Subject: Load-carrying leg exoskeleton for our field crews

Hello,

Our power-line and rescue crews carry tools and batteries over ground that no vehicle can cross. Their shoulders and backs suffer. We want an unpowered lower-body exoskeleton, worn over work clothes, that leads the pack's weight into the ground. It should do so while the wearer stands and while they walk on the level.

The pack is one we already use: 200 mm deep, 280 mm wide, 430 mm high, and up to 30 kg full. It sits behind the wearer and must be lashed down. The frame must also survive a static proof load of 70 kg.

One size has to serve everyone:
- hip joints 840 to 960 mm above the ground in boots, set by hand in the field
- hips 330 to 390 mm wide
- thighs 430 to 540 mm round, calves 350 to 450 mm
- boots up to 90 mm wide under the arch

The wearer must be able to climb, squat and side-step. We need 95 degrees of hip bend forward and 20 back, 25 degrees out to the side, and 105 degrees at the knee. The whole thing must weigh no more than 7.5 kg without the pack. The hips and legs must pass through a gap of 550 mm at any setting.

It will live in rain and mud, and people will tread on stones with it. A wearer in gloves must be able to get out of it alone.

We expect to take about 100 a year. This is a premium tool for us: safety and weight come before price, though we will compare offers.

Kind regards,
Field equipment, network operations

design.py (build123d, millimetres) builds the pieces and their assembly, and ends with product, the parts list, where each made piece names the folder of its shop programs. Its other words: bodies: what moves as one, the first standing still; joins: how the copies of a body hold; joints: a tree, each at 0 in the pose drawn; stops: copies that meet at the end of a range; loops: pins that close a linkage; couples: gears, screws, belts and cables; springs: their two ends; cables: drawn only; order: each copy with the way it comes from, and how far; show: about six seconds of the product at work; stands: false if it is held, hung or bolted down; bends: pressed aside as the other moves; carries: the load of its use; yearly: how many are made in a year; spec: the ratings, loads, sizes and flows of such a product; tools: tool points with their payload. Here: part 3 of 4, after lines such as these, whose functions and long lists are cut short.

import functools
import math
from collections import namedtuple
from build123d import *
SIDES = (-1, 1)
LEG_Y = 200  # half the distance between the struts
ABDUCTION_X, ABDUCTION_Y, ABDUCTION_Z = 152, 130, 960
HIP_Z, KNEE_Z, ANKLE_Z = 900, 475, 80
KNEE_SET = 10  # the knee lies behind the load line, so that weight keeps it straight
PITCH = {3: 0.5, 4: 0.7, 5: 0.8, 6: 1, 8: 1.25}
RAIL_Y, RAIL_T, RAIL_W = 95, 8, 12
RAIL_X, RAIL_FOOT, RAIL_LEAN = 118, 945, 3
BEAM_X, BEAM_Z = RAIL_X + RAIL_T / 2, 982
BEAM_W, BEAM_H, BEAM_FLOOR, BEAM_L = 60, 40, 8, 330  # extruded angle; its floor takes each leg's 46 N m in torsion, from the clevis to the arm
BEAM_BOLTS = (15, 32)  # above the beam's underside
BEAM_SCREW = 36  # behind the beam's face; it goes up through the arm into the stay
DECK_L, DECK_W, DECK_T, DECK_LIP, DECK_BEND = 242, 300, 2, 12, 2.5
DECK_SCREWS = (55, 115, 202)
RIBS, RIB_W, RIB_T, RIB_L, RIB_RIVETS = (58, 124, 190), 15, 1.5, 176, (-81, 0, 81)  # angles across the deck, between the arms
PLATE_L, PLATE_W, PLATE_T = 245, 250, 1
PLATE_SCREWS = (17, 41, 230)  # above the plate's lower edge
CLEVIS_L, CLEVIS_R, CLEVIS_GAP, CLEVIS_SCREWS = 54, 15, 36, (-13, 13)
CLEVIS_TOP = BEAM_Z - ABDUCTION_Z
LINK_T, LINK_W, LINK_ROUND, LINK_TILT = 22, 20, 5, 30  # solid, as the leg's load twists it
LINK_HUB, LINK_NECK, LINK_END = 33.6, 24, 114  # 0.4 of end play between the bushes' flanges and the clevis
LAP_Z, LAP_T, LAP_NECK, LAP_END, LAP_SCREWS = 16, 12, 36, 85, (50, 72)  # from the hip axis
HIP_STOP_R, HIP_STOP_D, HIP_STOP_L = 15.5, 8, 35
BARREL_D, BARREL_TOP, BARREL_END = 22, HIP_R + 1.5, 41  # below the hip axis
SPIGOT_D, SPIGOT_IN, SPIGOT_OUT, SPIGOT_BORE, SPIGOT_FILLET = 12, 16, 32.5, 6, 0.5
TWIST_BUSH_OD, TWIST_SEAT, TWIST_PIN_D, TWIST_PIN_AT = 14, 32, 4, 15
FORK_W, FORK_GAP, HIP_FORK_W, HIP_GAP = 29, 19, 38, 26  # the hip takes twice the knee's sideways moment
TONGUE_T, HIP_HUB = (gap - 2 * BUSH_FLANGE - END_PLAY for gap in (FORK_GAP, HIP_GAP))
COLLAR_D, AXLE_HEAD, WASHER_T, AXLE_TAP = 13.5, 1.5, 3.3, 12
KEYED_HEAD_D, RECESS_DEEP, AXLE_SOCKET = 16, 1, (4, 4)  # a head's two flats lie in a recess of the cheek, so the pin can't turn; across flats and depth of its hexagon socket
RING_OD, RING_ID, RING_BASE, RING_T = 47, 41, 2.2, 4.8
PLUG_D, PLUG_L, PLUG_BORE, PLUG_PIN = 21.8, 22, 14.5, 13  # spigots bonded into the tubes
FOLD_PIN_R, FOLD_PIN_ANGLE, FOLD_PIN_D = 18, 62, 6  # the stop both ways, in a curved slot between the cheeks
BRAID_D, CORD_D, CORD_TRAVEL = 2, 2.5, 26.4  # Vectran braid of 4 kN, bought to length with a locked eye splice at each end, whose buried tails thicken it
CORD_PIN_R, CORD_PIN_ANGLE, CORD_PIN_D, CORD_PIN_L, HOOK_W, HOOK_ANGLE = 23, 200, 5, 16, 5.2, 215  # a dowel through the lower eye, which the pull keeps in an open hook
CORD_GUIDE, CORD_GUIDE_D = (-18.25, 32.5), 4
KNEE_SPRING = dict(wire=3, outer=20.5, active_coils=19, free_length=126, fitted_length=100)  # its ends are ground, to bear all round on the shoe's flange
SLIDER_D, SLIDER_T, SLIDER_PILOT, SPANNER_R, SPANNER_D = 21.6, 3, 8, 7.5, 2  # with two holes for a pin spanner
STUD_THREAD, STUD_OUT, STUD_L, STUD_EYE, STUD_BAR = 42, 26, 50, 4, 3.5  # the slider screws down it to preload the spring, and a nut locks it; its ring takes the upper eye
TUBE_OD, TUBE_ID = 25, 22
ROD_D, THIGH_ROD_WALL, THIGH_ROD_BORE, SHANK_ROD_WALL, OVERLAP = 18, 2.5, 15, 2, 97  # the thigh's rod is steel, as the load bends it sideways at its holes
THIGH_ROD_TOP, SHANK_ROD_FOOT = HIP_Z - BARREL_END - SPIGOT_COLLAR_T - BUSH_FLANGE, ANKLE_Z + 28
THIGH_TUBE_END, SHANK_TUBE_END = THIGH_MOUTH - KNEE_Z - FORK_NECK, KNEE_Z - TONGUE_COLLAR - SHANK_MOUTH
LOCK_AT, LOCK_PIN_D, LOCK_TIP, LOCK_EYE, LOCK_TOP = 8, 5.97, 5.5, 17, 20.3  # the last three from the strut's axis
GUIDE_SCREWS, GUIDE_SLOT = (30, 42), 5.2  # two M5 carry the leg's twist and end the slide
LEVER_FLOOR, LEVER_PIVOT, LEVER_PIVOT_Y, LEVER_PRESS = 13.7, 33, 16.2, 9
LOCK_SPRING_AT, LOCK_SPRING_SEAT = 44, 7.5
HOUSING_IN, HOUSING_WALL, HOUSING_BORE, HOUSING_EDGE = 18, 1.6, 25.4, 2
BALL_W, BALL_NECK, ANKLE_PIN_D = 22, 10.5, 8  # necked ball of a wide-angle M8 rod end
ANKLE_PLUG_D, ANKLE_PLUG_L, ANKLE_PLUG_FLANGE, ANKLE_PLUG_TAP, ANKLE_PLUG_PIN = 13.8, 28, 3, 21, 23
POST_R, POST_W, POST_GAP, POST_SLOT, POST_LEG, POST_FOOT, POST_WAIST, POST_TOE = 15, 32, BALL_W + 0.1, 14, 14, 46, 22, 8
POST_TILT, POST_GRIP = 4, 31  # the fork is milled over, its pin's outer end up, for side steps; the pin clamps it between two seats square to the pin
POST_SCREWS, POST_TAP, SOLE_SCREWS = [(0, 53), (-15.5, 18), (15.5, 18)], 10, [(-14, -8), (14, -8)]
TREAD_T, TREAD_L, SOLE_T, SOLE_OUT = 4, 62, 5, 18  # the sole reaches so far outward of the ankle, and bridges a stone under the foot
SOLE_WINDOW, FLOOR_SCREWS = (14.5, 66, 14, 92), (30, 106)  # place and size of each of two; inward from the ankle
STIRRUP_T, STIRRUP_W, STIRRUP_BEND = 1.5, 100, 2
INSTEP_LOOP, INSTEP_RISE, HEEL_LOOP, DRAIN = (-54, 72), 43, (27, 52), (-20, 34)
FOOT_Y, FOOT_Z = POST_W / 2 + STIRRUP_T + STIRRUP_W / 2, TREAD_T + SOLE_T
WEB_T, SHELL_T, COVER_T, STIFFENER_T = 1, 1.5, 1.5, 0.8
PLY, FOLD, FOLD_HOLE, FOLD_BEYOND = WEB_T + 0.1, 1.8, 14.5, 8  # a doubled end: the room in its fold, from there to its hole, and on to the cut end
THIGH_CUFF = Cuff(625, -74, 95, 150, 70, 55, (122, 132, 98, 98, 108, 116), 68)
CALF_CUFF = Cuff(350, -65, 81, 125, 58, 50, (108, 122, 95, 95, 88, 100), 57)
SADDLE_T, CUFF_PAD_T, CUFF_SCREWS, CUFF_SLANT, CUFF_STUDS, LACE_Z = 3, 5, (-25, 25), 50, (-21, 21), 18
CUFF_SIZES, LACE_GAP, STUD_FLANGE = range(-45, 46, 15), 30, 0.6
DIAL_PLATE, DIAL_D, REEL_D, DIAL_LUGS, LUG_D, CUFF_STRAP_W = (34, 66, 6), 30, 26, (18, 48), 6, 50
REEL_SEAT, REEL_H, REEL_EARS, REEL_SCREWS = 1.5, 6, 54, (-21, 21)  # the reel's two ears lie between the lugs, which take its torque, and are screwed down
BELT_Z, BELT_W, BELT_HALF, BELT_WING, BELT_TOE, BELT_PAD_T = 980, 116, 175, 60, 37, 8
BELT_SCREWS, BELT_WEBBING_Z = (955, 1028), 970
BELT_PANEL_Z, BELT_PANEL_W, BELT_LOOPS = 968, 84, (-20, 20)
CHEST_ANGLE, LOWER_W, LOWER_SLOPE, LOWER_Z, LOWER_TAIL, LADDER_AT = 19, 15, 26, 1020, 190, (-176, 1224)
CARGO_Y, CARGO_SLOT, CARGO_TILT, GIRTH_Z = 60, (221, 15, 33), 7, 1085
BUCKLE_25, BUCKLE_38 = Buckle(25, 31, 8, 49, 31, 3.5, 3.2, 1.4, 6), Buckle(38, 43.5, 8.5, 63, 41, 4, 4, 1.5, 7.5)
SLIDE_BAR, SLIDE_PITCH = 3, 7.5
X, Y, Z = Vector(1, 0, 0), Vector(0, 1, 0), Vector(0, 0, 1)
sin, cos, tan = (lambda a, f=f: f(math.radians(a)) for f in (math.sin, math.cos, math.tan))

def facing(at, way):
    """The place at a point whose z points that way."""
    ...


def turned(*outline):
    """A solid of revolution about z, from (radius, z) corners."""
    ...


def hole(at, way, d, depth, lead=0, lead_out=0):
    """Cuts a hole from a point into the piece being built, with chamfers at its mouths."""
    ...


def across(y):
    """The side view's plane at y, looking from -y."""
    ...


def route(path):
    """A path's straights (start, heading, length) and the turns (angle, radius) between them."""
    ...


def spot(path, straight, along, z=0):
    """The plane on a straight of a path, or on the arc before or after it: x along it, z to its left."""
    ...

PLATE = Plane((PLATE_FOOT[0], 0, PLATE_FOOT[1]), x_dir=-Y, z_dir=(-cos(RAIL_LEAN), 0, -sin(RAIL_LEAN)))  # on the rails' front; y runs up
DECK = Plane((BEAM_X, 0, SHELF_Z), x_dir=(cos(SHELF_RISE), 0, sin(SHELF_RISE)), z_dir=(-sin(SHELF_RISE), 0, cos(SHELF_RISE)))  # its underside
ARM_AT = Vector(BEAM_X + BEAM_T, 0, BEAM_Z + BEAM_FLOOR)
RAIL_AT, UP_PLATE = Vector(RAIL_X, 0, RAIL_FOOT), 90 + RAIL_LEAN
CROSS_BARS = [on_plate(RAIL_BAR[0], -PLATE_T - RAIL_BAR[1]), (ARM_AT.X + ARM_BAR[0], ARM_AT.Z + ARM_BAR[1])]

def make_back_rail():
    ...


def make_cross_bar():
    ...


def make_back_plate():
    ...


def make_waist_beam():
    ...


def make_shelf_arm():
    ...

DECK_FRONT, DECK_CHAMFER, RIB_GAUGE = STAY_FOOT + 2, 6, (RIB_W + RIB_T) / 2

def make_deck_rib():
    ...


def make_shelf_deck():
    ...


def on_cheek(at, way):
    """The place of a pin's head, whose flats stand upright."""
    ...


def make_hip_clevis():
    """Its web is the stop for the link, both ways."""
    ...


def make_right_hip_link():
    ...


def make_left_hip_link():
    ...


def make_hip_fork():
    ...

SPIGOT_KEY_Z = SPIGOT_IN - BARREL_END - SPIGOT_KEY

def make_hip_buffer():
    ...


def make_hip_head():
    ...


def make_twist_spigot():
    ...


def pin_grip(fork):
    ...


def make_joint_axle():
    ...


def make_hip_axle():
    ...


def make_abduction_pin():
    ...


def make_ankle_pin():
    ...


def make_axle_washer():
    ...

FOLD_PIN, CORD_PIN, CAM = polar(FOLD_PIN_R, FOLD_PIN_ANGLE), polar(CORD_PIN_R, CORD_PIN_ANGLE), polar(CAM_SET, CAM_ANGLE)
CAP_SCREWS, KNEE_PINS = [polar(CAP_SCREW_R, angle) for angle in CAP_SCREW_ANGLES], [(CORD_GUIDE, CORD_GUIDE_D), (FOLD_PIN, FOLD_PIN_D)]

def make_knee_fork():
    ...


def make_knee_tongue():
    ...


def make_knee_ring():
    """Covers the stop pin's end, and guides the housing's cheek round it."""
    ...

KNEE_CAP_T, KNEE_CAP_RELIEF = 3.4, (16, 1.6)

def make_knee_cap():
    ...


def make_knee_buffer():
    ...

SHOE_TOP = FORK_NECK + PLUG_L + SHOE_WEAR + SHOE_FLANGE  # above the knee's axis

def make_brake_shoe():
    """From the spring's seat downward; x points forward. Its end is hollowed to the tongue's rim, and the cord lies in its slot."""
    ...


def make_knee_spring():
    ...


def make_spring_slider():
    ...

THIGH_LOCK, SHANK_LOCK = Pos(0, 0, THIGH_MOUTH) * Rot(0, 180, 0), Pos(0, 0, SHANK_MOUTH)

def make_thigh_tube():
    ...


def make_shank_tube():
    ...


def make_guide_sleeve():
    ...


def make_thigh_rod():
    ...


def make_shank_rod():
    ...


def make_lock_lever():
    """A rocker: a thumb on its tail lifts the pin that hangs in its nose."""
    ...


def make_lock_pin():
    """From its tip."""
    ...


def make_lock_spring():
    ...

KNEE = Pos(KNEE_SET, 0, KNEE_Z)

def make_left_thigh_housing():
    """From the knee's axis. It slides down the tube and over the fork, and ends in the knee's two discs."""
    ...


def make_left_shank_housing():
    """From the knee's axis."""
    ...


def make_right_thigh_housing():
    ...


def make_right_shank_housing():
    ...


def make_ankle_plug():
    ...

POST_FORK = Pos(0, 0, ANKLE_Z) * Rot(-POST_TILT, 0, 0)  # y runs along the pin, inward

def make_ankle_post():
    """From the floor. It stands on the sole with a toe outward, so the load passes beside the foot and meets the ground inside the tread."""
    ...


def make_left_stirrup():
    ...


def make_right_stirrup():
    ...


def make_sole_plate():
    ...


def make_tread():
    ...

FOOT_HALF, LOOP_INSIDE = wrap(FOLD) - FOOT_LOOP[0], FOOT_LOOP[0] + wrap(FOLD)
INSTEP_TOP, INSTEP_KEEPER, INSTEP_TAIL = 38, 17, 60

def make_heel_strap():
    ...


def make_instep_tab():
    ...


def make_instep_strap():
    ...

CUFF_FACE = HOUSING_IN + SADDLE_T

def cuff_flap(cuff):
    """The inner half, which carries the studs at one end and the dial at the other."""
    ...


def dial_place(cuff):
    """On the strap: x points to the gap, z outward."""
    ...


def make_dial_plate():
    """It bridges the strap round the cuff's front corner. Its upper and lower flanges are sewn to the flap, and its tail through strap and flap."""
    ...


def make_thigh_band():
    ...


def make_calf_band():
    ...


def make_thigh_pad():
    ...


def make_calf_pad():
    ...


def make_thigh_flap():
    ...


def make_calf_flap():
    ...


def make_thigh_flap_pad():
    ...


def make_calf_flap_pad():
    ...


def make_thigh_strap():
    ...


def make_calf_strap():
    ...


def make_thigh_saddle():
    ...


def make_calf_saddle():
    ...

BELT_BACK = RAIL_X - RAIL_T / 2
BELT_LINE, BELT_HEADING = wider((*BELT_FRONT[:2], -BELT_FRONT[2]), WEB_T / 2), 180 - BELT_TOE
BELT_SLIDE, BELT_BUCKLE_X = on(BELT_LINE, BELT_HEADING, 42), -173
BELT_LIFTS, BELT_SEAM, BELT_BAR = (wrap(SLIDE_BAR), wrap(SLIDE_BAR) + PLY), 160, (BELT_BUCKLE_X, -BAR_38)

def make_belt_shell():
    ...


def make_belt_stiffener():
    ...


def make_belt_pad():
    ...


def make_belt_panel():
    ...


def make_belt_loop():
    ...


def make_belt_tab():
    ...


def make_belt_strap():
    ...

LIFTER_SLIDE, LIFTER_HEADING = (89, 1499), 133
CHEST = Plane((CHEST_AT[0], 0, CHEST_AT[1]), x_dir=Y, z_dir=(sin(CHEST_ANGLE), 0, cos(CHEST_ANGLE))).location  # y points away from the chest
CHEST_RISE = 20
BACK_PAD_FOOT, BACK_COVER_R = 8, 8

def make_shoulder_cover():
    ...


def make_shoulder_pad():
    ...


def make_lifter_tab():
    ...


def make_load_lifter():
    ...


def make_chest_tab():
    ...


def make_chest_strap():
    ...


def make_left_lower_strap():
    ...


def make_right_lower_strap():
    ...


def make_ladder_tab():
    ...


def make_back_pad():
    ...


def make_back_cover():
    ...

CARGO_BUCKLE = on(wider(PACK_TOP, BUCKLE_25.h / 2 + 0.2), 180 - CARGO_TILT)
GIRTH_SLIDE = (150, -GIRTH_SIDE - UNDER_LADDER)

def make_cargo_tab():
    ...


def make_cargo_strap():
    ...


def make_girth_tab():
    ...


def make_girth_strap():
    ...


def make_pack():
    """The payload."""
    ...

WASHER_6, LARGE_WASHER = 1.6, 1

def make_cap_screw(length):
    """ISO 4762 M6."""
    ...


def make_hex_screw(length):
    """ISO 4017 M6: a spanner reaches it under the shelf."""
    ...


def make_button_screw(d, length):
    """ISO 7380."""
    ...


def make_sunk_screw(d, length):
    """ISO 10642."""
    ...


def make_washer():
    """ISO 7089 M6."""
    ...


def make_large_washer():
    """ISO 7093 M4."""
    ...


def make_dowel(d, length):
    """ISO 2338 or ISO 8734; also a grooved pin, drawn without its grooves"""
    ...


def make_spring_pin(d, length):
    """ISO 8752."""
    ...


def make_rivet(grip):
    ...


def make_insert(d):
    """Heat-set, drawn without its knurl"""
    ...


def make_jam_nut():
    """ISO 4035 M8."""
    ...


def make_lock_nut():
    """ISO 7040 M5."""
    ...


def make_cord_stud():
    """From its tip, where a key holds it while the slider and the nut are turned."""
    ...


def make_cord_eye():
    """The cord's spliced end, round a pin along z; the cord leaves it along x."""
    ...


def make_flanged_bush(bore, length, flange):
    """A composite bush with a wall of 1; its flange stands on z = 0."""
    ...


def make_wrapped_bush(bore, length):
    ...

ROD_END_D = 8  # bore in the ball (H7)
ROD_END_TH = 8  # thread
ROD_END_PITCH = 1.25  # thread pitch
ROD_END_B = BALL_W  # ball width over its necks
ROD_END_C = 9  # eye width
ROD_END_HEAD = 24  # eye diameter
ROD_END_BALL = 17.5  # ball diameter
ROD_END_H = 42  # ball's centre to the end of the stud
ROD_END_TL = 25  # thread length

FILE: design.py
def make_rod_end_body():
    with BuildPart() as body:
        with Locations(Location((0, 0, 0), (90, 0, 0))):
            Cylinder(ROD_END_HEAD / 2, ROD_END_C)
        fillet(body.edges().filter_by(GeomType.CIRCLE), ROD_END_C * 0.15)
        with BuildSketch(Plane.XZ):  # half of the neck and stud, turned about z
            with BuildLine():
                Polyline((0, -ROD_END_BALL / 4 - ROD_END_HEAD / 4), (ROD_END_TH * 0.58, -ROD_END_BALL / 4 - ROD_END_HEAD / 4), (ROD_END_TH * 0.56, -ROD_END_HEAD / 2 - ROD_END_PITCH),
                         (ROD_END_TH / 2, ROD_END_TL - ROD_END_H), (ROD_END_TH / 2, ROD_END_PITCH - ROD_END_H), (ROD_END_TH / 2 - ROD_END_PITCH * 0.7, -ROD_END_H), (0, -ROD_END_H), close=True)
            make_face()
        revolve(axis=Axis.Z)
        with Locations(Location((0, ROD_END_C / 2, 0), (90, 0, 0)), Location((0, -ROD_END_C / 2, 0), (90, 0, 0))):
            Cylinder(ROD_END_BALL * 0.35 + ROD_END_HEAD * 0.15, ROD_END_C * 0.1, mode=Mode.SUBTRACT)  # the race lies a little below the eye's faces
        Sphere(ROD_END_BALL / 2 + 0.03, mode=Mode.SUBTRACT)
    return body.part


def make_rod_end_ball():
    with BuildPart() as ball:
        Sphere(ROD_END_BALL / 2)
        with Locations(Location((0, 0, 0), (90, 0, 0))):
            Cylinder(BALL_NECK / 2, ROD_END_B)
            Cylinder(ROD_END_D / 2, ROD_END_B, mode=Mode.SUBTRACT)
    return ball.part


def bars(places, d, length):
    with Locations(*[(x, 0, 0) for x in places]):
        Cylinder(d / 2, length, rotation=(90, 0, 0))


@functools.cache
def make_buckle_socket(b):
    """A side-release buckle about its middle; the strap runs along x, and the socket lies at -x."""
    end, mouth = -b.length / 2, b.socket - b.length / 2
    floor = end + 1.6 * b.bar + b.slot
    with BuildPart() as part:
        with BuildSketch():
            with Locations(((end + mouth) / 2, 0)):
                RectangleRounded(b.socket, b.w, 2)
            with Locations(*[((floor + mouth - b.ring) / 2 + 1, s * 0.62 * b.w) for s in SIDES]):
                Ellipse(0.42 * (mouth - floor - b.ring), 0.27 * b.w, mode=Mode.SUBTRACT)
        extrude(amount=b.h / 2, both=True)
        with BuildSketch(Plane.XZ):
            Polygon((end, -b.bar / 2), (floor, -b.h / 2), (mouth, -b.h / 2), (mouth, b.h / 2), (floor, b.h / 2), (end, b.bar / 2), align=None)
        extrude(amount=b.w, both=True, mode=Mode.INTERSECT)
        with Locations(((floor + mouth) / 2, 0, 0)):
            Box(mouth - floor, 0.84 * b.w, b.h - 2 * b.wall, mode=Mode.SUBTRACT)
        with Locations(((floor + mouth - b.ring) / 2 + 1, 0, 0)):
            Box(mouth - floor - b.ring - 2, b.w + 1, b.h - 2 * b.wall, mode=Mode.SUBTRACT)
        with Locations((end, 0, 0)):
            Box(2 * (b.bar + b.slot), b.strap + 1, b.h, mode=Mode.SUBTRACT)
        bars([end + b.bar / 2], b.bar - 0.1, b.strap + 2)
    return part.part


@functools.cache
def make_buckle_plug(b):
    end, mouth = b.length / 2, b.socket - b.length / 2
    tip, catch, arm = 1.6 * b.bar + b.slot - end + 3, mouth - b.ring - 0.2, 0.42 * b.w - 0.2
    with BuildPart() as part:
        with BuildSketch(Plane.XZ):
            Polygon((mouth + 0.1, -b.h / 2), (mouth + 3, -b.h / 2), (end, -b.bar / 2), (end, b.bar / 2), (mouth + 3, b.h / 2), (mouth + 0.1, b.h / 2), align=None)
        extrude(amount=b.w / 2, both=True)
        with BuildSketch():
            with BuildSketch() as prong:
                Polygon((mouth + 1, arm - 0.09 * b.w), (mouth + 1, arm), (catch, arm), (catch, b.w / 2), ((catch + tip) / 2, 0.46 * b.w), (tip, 0.24 * b.w), (tip, 0.17 * b.w), (catch, arm - 0.09 * b.w), align=None)
            mirror(about=Plane.XZ)
            with Locations((mouth + 1, 0)):
                Rectangle(mouth - tip, 0.12 * b.w, align=(Align.MAX, Align.CENTER))
        extrude(amount=b.h / 2 - b.wall - 0.2, both=True)
        with Locations((end, 0, 0)):
            Box(4 * (b.bar + b.slot), b.strap + 1, b.h, mode=Mode.SUBTRACT)
        bars([end - b.bar / 2 - k * (b.bar + b.slot) for k in (0, 1)], b.bar - 0.1, b.strap + 2)
    return part.part


@functools.cache
def make_slide(width):
    """A three-bar slide or ladder lock; the strap runs along x."""
    with BuildPart() as slide:
        with BuildSketch(Plane.XZ.offset(width / 2 + 0.5)):
            SlotCenterToCenter(2 * SLIDE_PITCH, SLIDE_BAR + 1.4)
        extrude(amount=2.5)
        mirror(about=Plane.XZ)
        bars([-SLIDE_PITCH, 0, SLIDE_PITCH], SLIDE_BAR, width + 2)
    return slide.part


def make_strap_keeper():
    with BuildPart() as keeper:
        with BuildSketch():
            RectangleRounded(4 * PLY + 2, 27.2, 1)
            Rectangle(4 * PLY, 25.2, mode=Mode.SUBTRACT)
        extrude(amount=2.5, both=True)
    return keeper.part


def make_reel_screw():
    """Thread-forming, 2.2 x 6.5, with a cross recess."""
    with BuildPart() as screw:
        add(turned((0, -6.5), (0.2, -6.5), (1.1, -4.7), (1.1, 0), (2.1, 0), (2.1, 1.1), (1.4, 1.8), (0, 1.8)))
        with Locations((0, 0, 1.8)):
            for angle in (0, 90):
                Box(2.2, 0.5, 2, rotation=(0, 0, angle), mode=Mode.SUBTRACT)
    return screw.part


def make_reel_base():
    with BuildPart() as base:
        add(turned((0, 0), (REEL_D / 2, 0), (REEL_D / 2, REEL_H), (4, REEL_H), (4, 9), (5, 9), (5, 10), (0, 10)))
        with BuildSketch(Plane.XY.offset(REEL_H)):
            RectangleRounded(DIAL_LUGS[0] - LUG_D - 0.4, REEL_EARS, 2.5)
            with Locations(*[(0, y) for y in REEL_SCREWS]):
                Circle(1.2, mode=Mode.SUBTRACT)
        extrude(amount=DIAL_PLATE[2] - REEL_SEAT - REEL_H)
        for s in SIDES:
            hole((0, s * 6, 1.5), X, 2, REEL_D)
    return base.part


def make_reel_dial():
    with BuildPart() as dial:
        add(turned((4.05, 6.1), (DIAL_D / 2, 6.1), (DIAL_D / 2, 11), (DIAL_D / 2 - 3, 13), (0, 13), (0, 10.1), (5.1, 10.1), (5.1, 8.9), (4.05, 8.9)))
        with PolarLocations(DIAL_D / 2 + 1.2, 12):
            Cylinder(2, 30, mode=Mode.SUBTRACT)
    return dial.part


def make_cuff_stud():
    """Screwed together through the flap, whose face is z = 0; the band's hole stretches over its head."""
    top = STUD_FLANGE + SHELL_T
    return turned((0, -SHELL_T - 0.8), (4, -SHELL_T - 0.8), (4, -SHELL_T), (1.5, -SHELL_T), (1.5, 0), (3.5, 0), (3.5, STUD_FLANGE), (1.5, STUD_FLANGE), (1.5, top),
                  (2.3, top + 0.2), (1.3, top + 2), (1.3, top + 6.5), (0.8, top + 8), (0, top + 8))


# ================================================================ where things are
def leg(s):
    return Pos(0, s * LEG_Y, 0)


def outward(s):
    """A leg's place for pieces whose -y side faces away from the wearer."""
    return leg(s) * Rot(0, 0, 0 if s < 0 else 180)


def flipped(s):
    """Turns a left piece over, top to bottom, for the right side."""
    return Rot(0 if s < 0 else 180, 0, 0)


def side_view(y):
    return across(y).location


def abduction(s):
    return Pos(ABDUCTION_X, s * ABDUCTION_Y, ABDUCTION_Z)


def hip(s):
    return leg(s) * Pos(0, 0, HIP_Z)


def knee(s):
    return leg(s) * KNEE


def ankle(s):
    return outward(s) * Pos(0, 0, ANKLE_Z)


def foot(s):
    return Pos(0, s * (LEG_Y - FOOT_Y), 0)


def arm_plane(s, loop, rise):
    """The plane of a foot strap: x across the foot, inward, and y along the stirrup's arm."""
    return foot(s) * Plane((loop[0], 0, loop[1]), x_dir=-s * Y, z_dir=(-s * Y).cross(Vector(cos(rise), 0, sin(rise)))).location


def cuff_at(s, cuff):
    return leg(s) * Pos(0, 0, cuff.z) * flipped(s)


def cheeks(pivot, y):
    """Both sides of a fork, with z outward and x to the rear."""
    return [pivot * Rot(-90 * s, 0, 0) * Pos(0, 0, y) for s in SIDES]


def pinned(pivot, fork, way):
    return pivot * on_cheek(way * (RECESS_DEEP - fork / 2), way), pin_grip(fork)


def screw_at(strap, k, side, out=0):
    """On a strap's hole, with z away from its left (1) or right (-1) face."""
    straight, along, z, _ = strap.holes[k]
    return spot(strap.path, straight, along, z).location * Rot(90 - 90 * side, 0, 0) * Pos(0, 0, strap.t / 2 + out)


def slide_at(point, heading, left=0):
    return Pos(*point, 0) * Rot(0, 0, heading) * Pos(0, left, 0) * Rot(-90, 0, 0)


LOCKS = [outward(s) * lock for s in SIDES for lock in (THIGH_LOCK, SHANK_LOCK)]
CUFFS = [(cuff_at(s, cuff), cuff) for s in SIDES for cuff in (THIGH_CUFF, CALF_CUFF)]
# Each pin and axle: the place under its head, and the distance to its end washer.
AXLES = [place for s in SIDES for place in (
    pinned(abduction(s), CLEVIS_L, X), pinned(hip(s), HIP_FORK_W, s * Y), pinned(knee(s), FORK_W, s * Y), (outward(s) * POST_FORK * facing((0, POST_GRIP / 2, 0), -Y), POST_GRIP))]
INSTEPS, HEELS = [arm_plane(s, INSTEP_LOOP, 180 - INSTEP_RISE) for s in SIDES], [arm_plane(s, HEEL_LOOP, 0) for s in SIDES]
OVER, FLAT = Rot(0, 180, 0), Rot(-90, 0, 0)  # a strap turned end for end; a buckle laid into a strap's plane
BELT, BELT_WEBBING = Pos(0, 0, BELT_Z), Pos(0, 0, BELT_WEBBING_Z)

SMALL_BUCKLES = [*(place * OVER * Pos(0, INSTEP_TOP, 0) * FLAT for place in INSTEPS), CHEST * Pos(0, CHEST_RISE, 0) * FLAT, *(side_view(s * CARGO_Y) * slide_at(CARGO_BUCKLE, -CARGO_TILT) for s in SIDES)]
BELT_BUCKLE = BELT_WEBBING * Pos(BELT_BUCKLE_X, 0, 0) * Rot(0, 0, 90) * FLAT
BELT_HEADS = [facing((BELT_BACK - SHELL_T - STIFFENER_T, s * RAIL_Y, z), -X) for s in SIDES for z in BELT_SCREWS]
SHOULDER_HEADS = [PLATE.location * Pos(-s * RAIL_Y, h, PLATE_T + COVER_T) for s in SIDES for h in PLATE_SCREWS[:2]]
LIFTER_HEADS = [PLATE.location * Pos(-s * RAIL_Y, PLATE_SCREWS[2], PLATE_T + WEB_T + PLY) for s in SIDES]
GIRTH_HEADS = [facing((RAIL_X, s * (RAIL_Y + RAIL_W / 2 + WEB_T + PLY), GIRTH_Z), s * Y) for s in SIDES]
CUFF_HEADS = [at * facing((0, CUFF_FACE + SHELL_T, z), Y) for at, _ in CUFFS for z in CUFF_SCREWS]
CLEVIS_HEADS = [abduction(s) * Pos(x, 0, CLEVIS_TOP + BEAM_FLOOR) for s in SIDES for x in CLEVIS_SCREWS]
GUIDE_HEADS = [lock * facing((0, HOUSING_IN, z), Y) for lock in LOCKS for z in GUIDE_SCREWS]
SPRING_FOOT = KNEE_Z + SHOE_TOP
SLIDER_TOP = SPRING_FOOT + KNEE_SPRING["fitted_length"] + SLIDER_T
# The cord runs from its eye in the stud's ring, past the guide, to its eye on the tongue's pin.
UPPER_EYE = (-KNEE_SET, SLIDER_TOP + STUD_OUT - STUD_L - (STUD_EYE + CORD_PIN_D) / 2 - KNEE_Z)
(_, TO_GUIDE, _), (PAST_GUIDE, FROM_GUIDE, _) = route([UPPER_EYE, (*CORD_GUIDE, -(CORD_GUIDE_D + CORD_D) / 2 - 0.05), CORD_PIN])[0]
CORD_EYES = [(UPPER_EYE, TO_GUIDE), (CORD_PIN, FROM_GUIDE + 180)]


def copies(places, piece):
    return [place * piece for place in places]


if __name__ == "__main__":
    button_4x10, large_washer, knee_ring = make_button_screw(4, 10), make_large_washer(), make_knee_ring()
    assembly = Compound(children=[
        Pos(BEAM_X, 0, BEAM_Z) * make_waist_beam(),  # Waist beam-1
        *copies([Pos(RAIL_AT + Y * s * RAIL_Y) for s in SIDES], make_back_rail()),  # Back rail
        *copies([Pos(ARM_AT + Y * s * RAIL_Y) for s in SIDES], make_shelf_arm()),  # Shelf arm
        DECK.location * make_shelf_deck(),  # Shelf deck-1
        *copies([DECK.location * Pos(x - RIB_GAUGE, 0, 0) * Rot(180, 0, 0) for x in RIBS], make_deck_rib()),  # Deck rib
        *copies([DECK.location * Pos(x, y, DECK_T) for x in RIBS for y in RIB_RIVETS], make_rivet(DECK_T + RIB_T)),  # Rib rivet
        *copies([facing((x, 0, z), Y) for x, z in CROSS_BARS], make_cross_bar()),  # Cross bar
        *copies([facing((x, s * (RAIL_Y + RAIL_W / 2), z), s * Y) for x, z in CROSS_BARS for s in SIDES], make_button_screw(4, 20)),  # Cross bar screw
        PLATE.location * make_back_plate(),  # Back plate-1
        *copies([facing((BELT_BACK, s * RAIL_Y, BEAM_Z + z), -X) for s in SIDES for z in BEAM_BOLTS], make_button_screw(6, 30)),  # Rail screw
        *copies([facing((BEAM_X + BEAM_SCREW, s * RAIL_Y, BEAM_Z), -Z) for s in SIDES], make_sunk_screw(5, 55)),  # Arm screw
        *copies([DECK.location * Pos(x, s * RAIL_Y, DECK_T) for s in SIDES for x in DECK_SCREWS], button_4x10),  # Deck screw
        *copies([abduction(s) for s in SIDES], make_hip_clevis()),  # Hip clevis
        *copies(CLEVIS_HEADS, make_washer()),  # Clevis washer
        *copies([place * Pos(0, 0, WASHER_6) for place in CLEVIS_HEADS], make_hex_screw(20)),  # Clevis screw
        *copies([place * Pos(0, 0, -AXLE_HEAD) for place, _ in AXLES[0::4]], make_abduction_pin()),  # Abduction pin
        *copies([place * Pos(0, 0, -AXLE_HEAD) for place, _ in AXLES[1::4]], make_hip_axle()),  # Hip axle
        *copies([place * Pos(0, 0, -AXLE_HEAD) for place, _ in AXLES[2::4]], make_joint_axle()),  # Joint axle
        *copies([place * Pos(0, 0, -AXLE_HEAD) for place, _ in AXLES[3::4]], make_ankle_pin()),  # Ankle pin
        *copies([place * Pos(0, 0, grip) for place, grip in AXLES], make_axle_washer()),  # Axle washer
        *copies([place * Pos(0, 0, grip + WASHER_T) for place, grip in AXLES], make_sunk_screw(5, 12)),  # Axle screw
        abduction(-1) * Rot(LINK_TILT, 0, 0) * make_left_hip_link(),  # Left hip link-1
        abduction(1) * Rot(-LINK_TILT, 0, 0) * make_right_hip_link(),  # Right hip link-1
        *copies([abduction(s) * facing((e * LINK_HUB / 2, 0, 0), e * X) for s in SIDES for e in SIDES], make_flanged_bush(10, 12, 18)),  # Link bush
        *copies([hip(s) for s in SIDES], make_hip_fork()),  # Hip fork
        *copies([hip(s) * facing((LAP_SCREWS[0], 0, LAP_Z - LAP_T), -Z) for s in SIDES], make_cap_screw(25)),  # Fork screw
        *copies([hip(s) * facing((LAP_SCREWS[1], 0, LAP_Z - LAP_T), -Z) for s in SIDES], make_sunk_screw(6, 25)),  # Rear fork screw
        *copies([hip(s) for s in SIDES], make_hip_head()),  # Hip head
        *copies([hip(s) * facing((HIP_STOP_R, -HIP_STOP_L / 2, 0), Y) for s in SIDES], make_dowel(HIP_STOP_D, HIP_STOP_L)),  # Hip stop pin
        *copies([hip(s) * facing((HIP_STOP_R, 0, 0), Y) for s in SIDES], make_hip_buffer()),  # Hip buffer
        *copies([place for s in SIDES for place in cheeks(hip(s), HIP_HUB / 2)], make_flanged_bush(10, 12, 18)),  # Hip bush
        *copies([hip(s) * Pos(0, 0, SPIGOT_IN - BARREL_END) * OVER for s in SIDES], make_twist_spigot()),  # Twist spigot
        *copies([hip(s) * facing((10, 0, SPIGOT_KEY_Z), X) for s in SIDES], make_spring_pin(3, 20)),  # Spigot pin
        *copies([leg(s) * facing((ROD_D / 2, 0, THIGH_ROD_TOP - TWIST_PIN_AT), X) for s in SIDES], make_spring_pin(TWIST_PIN_D, ROD_D)),  # Twist pin
        *copies([leg(s) * Pos(0, 0, THIGH_ROD_TOP) for s in SIDES], make_flanged_bush(12, 9, 20)),  # Thrust bush
        *copies([leg(s) * Pos(0, 0, THIGH_ROD_TOP - TWIST_SEAT) for s in SIDES], make_wrapped_bush(12, 10)),  # Twist bush
        *copies(LOCKS[0::2], make_thigh_rod()),  # Thigh rod
        *copies(LOCKS[1::2], make_shank_rod()),  # Shank rod
        *copies(LOCKS[0::2], make_thigh_tube()),  # Thigh tube
        *copies(LOCKS[1::2], make_shank_tube()),  # Shank tube
        *copies([lock * facing((0, TUBE_OD / 2, end - PLUG_PIN), Y) for lock, end in zip(LOCKS, 2 * [THIGH_TUBE_END, SHANK_TUBE_END])], make_spring_pin(3, 5)),  # Tube pin
        *copies(LOCKS, make_guide_sleeve()),  # Guide sleeve
        knee(-1) * make_left_thigh_housing(),  # Left thigh housing-1
        knee(1) * make_right_thigh_housing(),  # Right thigh housing-1
        knee(-1) * make_left_shank_housing(),  # Left shank housing-1
        knee(1) * make_right_shank_housing(),  # Right shank housing-1
        *copies([at * facing((0, HOUSING_IN, z), Y) for at, _ in CUFFS for z in CUFF_SCREWS], make_insert(4)),  # Insert
        *copies(GUIDE_HEADS, make_insert(5)),  # Guide insert
        *copies(GUIDE_HEADS, make_button_screw(5, 12)),  # Guide screw
        *copies(LOCKS, make_lock_lever()),  # Lock lever
        *copies([lock * Pos(0, -LOCK_TIP, LOCK_AT) * Rot(90, 0, 0) for lock in LOCKS], make_lock_pin()),  # Lock pin
        *copies([lock * facing((12, -LOCK_EYE, LOCK_AT), X) for lock in LOCKS], make_spring_pin(3, 24)),  # Hinge pin
        *copies([lock * facing((0, -LEVER_FLOOR, LOCK_SPRING_AT), -Y) for lock in LOCKS], make_lock_spring()),  # Lock spring
        *copies([lock * facing((-17.5, -LEVER_PIVOT_Y, LEVER_PIVOT), X) for lock in LOCKS], make_dowel(3, 35)),  # Lever pin
        *copies([knee(s) for s in SIDES], make_knee_fork()),  # Knee fork
        *copies([knee(s) for s in SIDES], make_knee_tongue()),  # Knee tongue
        *copies([place for s in SIDES for place in cheeks(knee(s), TONGUE_T / 2)], make_flanged_bush(10, 9, 18)),  # Knee bush
        *copies([knee(s) * facing((CORD_GUIDE[0], -14, CORD_GUIDE[1]), Y) for s in SIDES], make_dowel(CORD_GUIDE_D, 28)),  # Cord guide
        *copies([knee(s) * facing((FOLD_PIN[0], 0, FOLD_PIN[1]), Y) for s in SIDES], make_knee_buffer()),  # Knee buffer
        *copies([knee(s) * facing((FOLD_PIN[0], -14, FOLD_PIN[1]), Y) for s in SIDES], make_dowel(FOLD_PIN_D, 28)),  # Flexion pin
        *copies([cheeks(knee(s), FORK_W / 2)[s > 0] for s in SIDES], knee_ring),  # Knee ring
        *copies([cheeks(knee(s), FORK_W / 2)[s < 0] for s in SIDES], knee_ring),  # Inner knee ring
        *copies([place * Pos(*at, RING_BASE + KNEE_CAP_T) for s in SIDES for place in cheeks(knee(s), FORK_W / 2) for at in CAP_SCREWS], make_sunk_screw(3, 10)),  # Knee ring screw
        *copies([place for s in SIDES for place in cheeks(knee(s), FORK_W / 2 + RING_BASE)], make_knee_cap()),  # Knee cap
        *copies([leg(s) * Pos(0, 0, SPRING_FOOT) * OVER for s in SIDES], make_brake_shoe()),  # Brake shoe
        *copies([leg(s) * Pos(0, 0, SPRING_FOOT) for s in SIDES], make_knee_spring()),  # Knee spring
        *copies([leg(s) * Pos(0, 0, SLIDER_TOP) * OVER for s in SIDES], make_spring_slider()),  # Spring slider
        *copies([leg(s) * Pos(0, 0, SLIDER_TOP + STUD_OUT) * Rot(0, 0, 90) for s in SIDES], make_cord_stud()),  # Cord stud
        *copies([leg(s) * Pos(0, 0, SLIDER_TOP) for s in SIDES], make_lock_nut()),  # Cord nut
        *copies([knee(s) * facing((CORD_PIN[0], -CORD_PIN_L / 2, CORD_PIN[1]), Y) for s in SIDES], make_dowel(CORD_PIN_D, CORD_PIN_L)),  # Cord pin
        *copies([knee(s) * side_view(0) * Pos(*at) * Rot(0, 0, heading) for s in SIDES for at, heading in CORD_EYES], make_cord_eye()),  # Cord eye
        *copies([leg(s) * Pos(0, 0, SHANK_ROD_FOOT - ANKLE_PLUG_FLANGE) for s in SIDES], make_ankle_plug()),  # Ankle plug
        *copies([leg(s) * facing((0, ROD_D / 2, SHANK_ROD_FOOT + ANKLE_PLUG_PIN), Y) for s in SIDES], make_spring_pin(3, ROD_D)),  # Plug pin
        *copies([leg(s) * Pos(0, 0, SHANK_ROD_FOOT - ANKLE_PLUG_FLANGE - 4) for s in SIDES], make_jam_nut()),  # Jam nut
        *copies([ankle(s) * OVER for s in SIDES], make_rod_end_body()),  # Rod end
        *copies([outward(s) * POST_FORK for s in SIDES], make_rod_end_ball()),  # Rod end ball
        *copies([outward(s) for s in SIDES], make_ankle_post()),  # Ankle post
        foot(-1) * make_left_stirrup(),  # Left stirrup-1
        foot(1) * make_right_stirrup(),  # Right stirrup-1
        *copies([outward(s) * facing((x, POST_W / 2 + STIRRUP_T, z), Y) for s in SIDES for x, z in POST_SCREWS], button_4x10),  # Stirrup screw
        *copies([outward(s) * Pos(0, 0, TREAD_T) for s in SIDES], make_sole_plate()),  # Sole plate
        *copies([outward(s) * facing((x, y, TREAD_T), -Z) for s in SIDES for x, y in SOLE_SCREWS], make_sunk_screw(5, 12)),  # Sole screw
        *copies([outward(s) * Pos(0, y, FOOT_Z + STIRRUP_T) for s in SIDES for y in FLOOR_SCREWS], make_button_screw(4, 6)),  # Floor screw
        *copies([outward(s) for s in SIDES], make_tread()),  # Tread
        *copies(HEELS, make_heel_strap()),  # Heel strap
        *copies([place * OVER for place in INSTEPS], make_instep_tab()),  # Instep tab
        *copies(INSTEPS, make_instep_strap()),  # Instep strap
        *copies([place * Pos(PLY / 2 - FOOT_HALF, INSTEP_KEEPER, 0) * FLAT for place in INSTEPS], make_strap_keeper()),  # Strap keeper
        *copies([at for at, _ in CUFFS[0::2]], make_thigh_saddle()),  # Thigh saddle
        *copies([at for at, _ in CUFFS[0::2]], make_thigh_band()),  # Thigh band
        *copies([at for at, _ in CUFFS[0::2]], make_thigh_pad()),  # Thigh pad
        *copies([at for at, _ in CUFFS[0::2]], make_thigh_flap()),  # Thigh flap
        *copies([at for at, _ in CUFFS[0::2]], make_thigh_flap_pad()),  # Thigh flap pad
        *copies([at for at, _ in CUFFS[0::2]], make_thigh_strap()),  # Thigh strap
        *copies([at for at, _ in CUFFS[1::2]], make_calf_saddle()),  # Calf saddle
        *copies([at for at, _ in CUFFS[1::2]], make_calf_band()),  # Calf band
        *copies([at for at, _ in CUFFS[1::2]], make_calf_pad()),  # Calf pad
        *copies([at for at, _ in CUFFS[1::2]], make_calf_flap()),  # Calf flap
        *copies([at for at, _ in CUFFS[1::2]], make_calf_flap_pad()),  # Calf flap pad
        *copies([at for at, _ in CUFFS[1::2]], make_calf_strap()),  # Calf strap
        *copies(CUFF_HEADS, large_washer),  # Cuff washer
        *copies([place * Pos(0, 0, LARGE_WASHER) for place in CUFF_HEADS], button_4x10),  # Cuff screw
        *copies([at * screw_at(cuff_flap(cuff), k, -1) for at, cuff in CUFFS for k in (0, 1)], make_cuff_stud()),  # Cuff stud
        *copies([at * dial_place(cuff) for at, cuff in CUFFS], make_dial_plate()),  # Dial plate
        *copies([at * dial_place(cuff) * Pos(0, 0, REEL_SEAT) for at, cuff in CUFFS], make_reel_base()),  # Lace reel
        *copies([at * dial_place(cuff) * Pos(0, 0, REEL_SEAT) for at, cuff in CUFFS], make_reel_dial()),  # Lace dial
        *copies([at * dial_place(cuff) * Pos(0, y, REEL_SEAT + REEL_H) for at, cuff in CUFFS for y in REEL_SCREWS], make_reel_screw()),  # Reel screw
        BELT * make_belt_shell(),  # Belt shell-1
        BELT * make_belt_stiffener(),  # Belt stiffener-1
        BELT * make_belt_pad(),  # Belt pad-1
        *copies([Pos(0, 0, BELT_PANEL_Z) * flipped(s) for s in SIDES], make_belt_panel()),  # Belt panel
        *copies([Pos(0, 0, BELT_PANEL_Z + z) * flipped(s) for s in SIDES for z in BELT_LOOPS], make_belt_loop()),  # Belt loop
        BELT_WEBBING * make_belt_tab(),  # Belt tab-1
        BELT_WEBBING * flipped(1) * make_belt_strap(),  # Belt strap-1
        *copies([BELT_WEBBING * flipped(s) * slide_at(BELT_SLIDE, BELT_HEADING, lift) for s, lift in zip(SIDES, BELT_LIFTS)], make_slide(38)),  # Belt slide
        BELT_BUCKLE * make_buckle_socket(BUCKLE_38),  # Belt buckle socket-1
        BELT_BUCKLE * make_buckle_plug(BUCKLE_38),  # Belt buckle plug-1
        *copies(BELT_HEADS + SHOULDER_HEADS + LIFTER_HEADS + GIRTH_HEADS, large_washer),  # Harness washer
        *copies([place * Pos(0, 0, LARGE_WASHER) for place in BELT_HEADS + SHOULDER_HEADS + LIFTER_HEADS], button_4x10),  # Harness screw
        *copies([place * Pos(0, 0, LARGE_WASHER) for place in GIRTH_HEADS], button_4x10),  # Girth screw
        *copies([side_view(s * RAIL_Y) for s in SIDES], make_shoulder_cover()),  # Shoulder cover
        *copies([side_view(s * RAIL_Y) for s in SIDES], make_shoulder_pad()),  # Shoulder pad
        *copies([side_view(s * RAIL_Y) for s in SIDES], make_load_lifter()),  # Load lifter
        *copies([side_view(s * RAIL_Y) for s in SIDES], make_lifter_tab()),  # Lifter tab
        *copies([side_view(s * RAIL_Y) * slide_at(LIFTER_SLIDE, LIFTER_HEADING) for s in SIDES], make_slide(20)),  # Lifter slide
        *copies([side_view(s * RAIL_Y) * slide_at(LADDER_AT, 90) for s in SIDES], make_slide(LOWER_W)),  # Ladder lock
        *copies([side_view(s * RAIL_Y) for s in SIDES], make_ladder_tab()),  # Ladder tab
        Pos(0, 0, LOWER_Z) * make_left_lower_strap(),  # Left lower strap-1
        Pos(0, 0, LOWER_Z) * make_right_lower_strap(),  # Right lower strap-1
        CHEST * make_chest_tab(),  # Chest tab-1
        CHEST * OVER * make_chest_strap(),  # Chest strap-1
        PLATE.location * Pos(0, BACK_PAD_FOOT, PLATE_T + WEB_T) * make_back_pad(),  # Back pad-1
        PLATE.location * Pos(0, BACK_PAD_FOOT, PLATE_T) * Plane.YZ.location * make_back_cover(),  # Back cover-1
        *copies([side_view(s * CARGO_Y) for s in SIDES], make_cargo_tab()),  # Cargo tab
        *copies([side_view(s * CARGO_Y) for s in SIDES], make_cargo_strap()),  # Cargo strap
        Pos(0, 0, GIRTH_Z) * make_girth_strap(),  # Girth strap-1
        *copies([Pos(0, 0, GIRTH_Z) * flipped(s) for s in SIDES], make_girth_tab()),  # Girth tab
        *copies([Pos(0, 0, GIRTH_Z) * flipped(s) * slide_at(GIRTH_SLIDE, 180) for s in SIDES], make_slide(25)),  # Girth slide
        *copies(SMALL_BUCKLES, make_buckle_socket(BUCKLE_25)),  # Buckle socket
        *copies(SMALL_BUCKLES, make_buckle_plug(BUCKLE_25)),  # Buckle plug
        Pos() * make_pack(),  # Pack-1
    ])


# ================================================================ product
AL_7075, AL_6061, AL_5052, STAINLESS = "aluminium 7075-T6", "aluminium 6061-T6", "aluminium 5052-H32", "stainless steel 303"
BLACK, GRAPHITE, ORANGE, NYLON = "#1d1e20 anodised aluminium", "#3a3c40 anodised aluminium", "#e8862c anodised aluminium", "#34363a plastic"
CLOTH, WEBBING, THREAD, FOAM = "#2b2c2f fabric", "#1c1d1f fabric", "#5c534b fabric", "#242527 foam"
MADE = [
    (AL_7075, BLACK, "Waist beam, Back rail, Back plate, Shelf arm, Hip clevis, Hip fork, Hip head, Knee fork, Knee tongue, Ankle post, Ankle plug, Guide sleeve, Sole plate, Cross bar"),
    (AL_7075, GRAPHITE, "Left hip link, Right hip link, Shank rod"),
    ("alloy steel 42CrMo4", "#3a3c40 nickel", "Thigh rod"),
    (AL_7075, ORANGE, "Lock lever"),
    (AL_6061, BLACK, "Thigh tube, Shank tube, Spring slider, Deck rib"),
    (AL_6061, ORANGE, "Knee ring"),
    (AL_5052, BLACK, "Shelf deck, Left stirrup, Right stirrup"),
    (STAINLESS, "stainless steel", "Abduction pin, Hip axle, Joint axle, Ankle pin, Axle washer, Lock pin"),
    ("stainless steel 420", "stainless steel", "Twist spigot"),
    ("spring steel", "blackened steel", "Knee spring"),
    ("stainless steel 304", "stainless steel", "Lock spring"),
    ("acetal (POM)", "#222326 plastic", "Knee cap"),
    ("phenolic laminate", "brown plastic", "Brake shoe"),
    ("PA12", NYLON, "Left thigh housing, Right thigh housing, Left shank housing, Right shank housing"),
    ("PA12", "#1d1e20 plastic", "Thigh saddle, Calf saddle, Dial plate"),
    ("ABS", "black plastic", "Belt stiffener"),
    ("rubber", "black rubber", "Tread"),
    ("TPU", "black rubber", "Knee buffer, Hip buffer"),
    ("foam", FOAM, "Thigh pad, Calf pad, Thigh flap pad, Calf flap pad, Belt pad, Shoulder pad, Back pad"),
    ("fabric", CLOTH, "Thigh band, Calf band, Thigh flap, Calf flap, Belt shell, Shoulder cover, Back cover"),
    ("fabric", WEBBING, "Heel strap, Instep tab, Instep strap, Thigh strap, Calf strap, Belt tab, Belt strap, Belt panel, Belt loop"),
    ("fabric", WEBBING, "Load lifter, Lifter tab, Ladder tab, Left lower strap, Right lower strap, Chest tab, Chest strap, Cargo tab, Cargo strap"),
    ("fabric", "#8b8d92 fabric", "Girth strap, Girth tab"),
]
STANDARD = {
    "ISO7380 M6x30": "Rail screw", "ISO10642 M5x55": "Arm screw", "ISO7380 M4x10": "Deck screw, Stirrup screw, Harness screw, Cuff screw, Girth screw", "ISO7380 M5x12": "Guide screw",
    "ISO7380 M4x6": "Floor screw", "ISO7380 M4x20": "Cross bar screw", "ISO4017 M6x20": "Clevis screw", "ISO4762 M6x25": "Fork screw", "ISO10642 M6x25": "Rear fork screw",
    "ISO10642 M5x12": "Axle screw, Sole screw", "ISO10642 M3x10": "Knee ring screw", "ISO7089 M6": "Clevis washer", "ISO4035 M8": "Jam nut", "ISO7040 M5": "Cord nut",
    "INSERT M4x5": "Insert", "INSERT M5x5": "Guide insert", "TAPPING 2.2x6.5": "Reel screw", "RIVET 4x3.5": "Rib rivet",
}


def unit(name, material, finish, grams, **more):
    return {"bought": name, "material": material, "finish": finish, "grams": grams, **more}


LINED, ROD_END = ("mild steel strip with sintered bronze and PTFE lining", "tin-plated steel"), "wide-angle rod end M8, male, right-hand, bore 8, necked ball 22 wide, 22 degrees, 9 kN"
ACETAL, REEL = ("pom", "black plastic"), "lace reel with ratchet dial, 30 mm, pull to release, two screw ears"
pieces = {name: {"folder": name.lower().replace(" ", "_"), "material": material, "finish": finish} for material, finish, names in MADE for name in names.split(", ")}
pieces |= {name: {"bought": size} for size, names in STANDARD.items() for name in names.split(", ")}
pieces |= {
    "Inner knee ring": pieces["Knee ring"] | {"finish": BLACK},
    "Ankle plug": pieces["Ankle plug"] | {"threads": [{"male": False, "d": 8, "pitch": PITCH[8], "from": [0, 0, 0], "to": [0, 0, ANKLE_PLUG_TAP]}]},
    "Spring slider": pieces["Spring slider"] | {"threads": [{"male": False, "d": 5, "pitch": PITCH[5], "from": [0, 0, 0], "to": [0, 0, SLIDER_T + SLIDER_PILOT]}]},
    "Belt stiffener": pieces["Belt stiffener"] | {"flexible": True},
    **dict.fromkeys(("Link bush", "Hip bush"), unit("flanged composite bush 10 x 12 x 12, flange 18", *LINED, 4.2)),
    "Knee bush": unit("flanged composite bush 10 x 12 x 9, flange 18", *LINED, 3.4),
    "Thrust bush": unit("flanged composite bush 12 x 14 x 9, flange 20", *LINED, 4),
    "Twist bush": unit("wrapped composite bush 12 x 14 x 10", *LINED, 3.1),
    "Tube pin": unit("slotted spring pin ISO 8752 3 x 5, heavy duty, 6.32 kN", "spring steel", "oiled spring steel", 0.15, flexible=True),
    "Plug pin": unit("slotted spring pin ISO 8752 3 x 18, heavy duty, 6.32 kN", "spring steel", "oiled spring steel", 0.6, flexible=True),
    "Spigot pin": unit("slotted spring pin ISO 8752 3 x 20, heavy duty, 6.32 kN", "spring steel", "oiled spring steel", 0.7, flexible=True),
    "Twist pin": unit("slotted spring pin ISO 8752 4 x 18, heavy duty, 11.24 kN", "spring steel", "oiled spring steel", 1.1, flexible=True),
    "Hinge pin": unit("slotted spring pin ISO 8752 3 x 24, heavy duty, 6.32 kN", "spring steel", "oiled spring steel", 0.8, flexible=True),
    "Lever pin": unit("grooved pin ISO 8742 3 x 35, grooved in the middle third", "steel", "steel", 1.9),
    "Hip stop pin": unit("hardened dowel pin 8 m6 x 35, steel, ISO 8734", "hardened steel", "steel", 13.7),
    "Flexion pin": unit("hardened dowel pin 6 m6 x 28, steel, ISO 8734", "hardened steel", "steel", 6.2),
    "Cord guide": unit("hardened dowel pin 4 m6 x 28, steel, ISO 8734", "hardened steel", "steel", 2.7),
    "Cord pin": unit("hardened dowel pin 5 m6 x 16, steel, ISO 8734", "hardened steel", "steel", 2.4),
    "Cord eye": unit("locked eye splice of the knee cord, 2 mm Vectran braid, tail buried 55, 3 kN", "fabric", "#8b8d92 fabric", 0.1),
    "Cord stud": unit("eye terminal M5 x 50, stainless, 5 kN", "stainless steel", "stainless steel", 8, threads=[{"male": True, "d": 5, "pitch": PITCH[5], "from": [0, 0, 0], "to": [0, 0, -STUD_THREAD]}]),
    **dict.fromkeys(("Harness washer", "Cuff washer"), unit("large or penny washer ISO7093 M4, 12 x 1, zinc steel", "mild steel", "zinc steel", 0.77)),
    "Rod end": unit(ROD_END, "zinc steel", "blackened steel", 19, threads=[{"male": True, "d": 8, "pitch": 1.25, "from": [0, 0, -ROD_END_H], "to": [0, 0, ROD_END_TL - ROD_END_H]}]),
    "Rod end ball": unit(ROD_END, "bearing steel", "chrome", 17.5),
    "Cuff stud": unit("screw-back button stud 3 x 8", "brass", "nickel", 1),
    "Lace reel": unit(REEL, *ACETAL, 4),
    "Lace dial": unit(REEL, *ACETAL, 4),
    "Buckle socket": unit("round-bar side-release buckle for 25 mm webbing", *ACETAL, 3.2),
    "Buckle plug": unit("round-bar side-release buckle for 25 mm webbing", *ACETAL, 2.8),
    "Belt buckle socket": unit("round-bar side-release buckle for 38 mm webbing", *ACETAL, 6.4),
    "Belt buckle plug": unit("round-bar side-release buckle for 38 mm webbing", *ACETAL, 5.6),
    "Belt slide": unit("three-bar slide 38 mm, acetal", *ACETAL, 2),
    "Girth slide": unit("ladder lock 25 mm, acetal", *ACETAL, 1.5),
    "Lifter slide": unit("ladder lock 20 mm, acetal", *ACETAL, 1.3),
    "Ladder lock": unit("ladder lock 15 mm, acetal", *ACETAL, 1),
    "Strap keeper": unit("elastic keeper loop for 25 mm webbing", "fabric", WEBBING, 0.3),
    "Pack": {"bought": "packed rucksack 200 x 280 x 430, the payload", "material": "fabric", "finish": "#a9a6a3 fabric", "prop": True},
}

bodies, joins, joints, stops, loops, couples, springs, cables, bends, legs_order = {"frame": []}, [], [], [], [], [], [], [], [], []


def put(names, way=None, travel=30, **more):
    return {"put": [names] if isinstance(names, str) else names, **({"from": list(way), "travel": travel} if way else {}), **more}


def threaded_on(name):
    return {"put": [name], "in_place": "threaded"}


def some(name, first, count):
    return [f"{name}-{first + k}" for k in range(count)]


def at(place, *point):
    return list((place * Pos(*point)).position)


def way_of(place, axis=Z):
    return (place * Pos(axis)).position - place.position
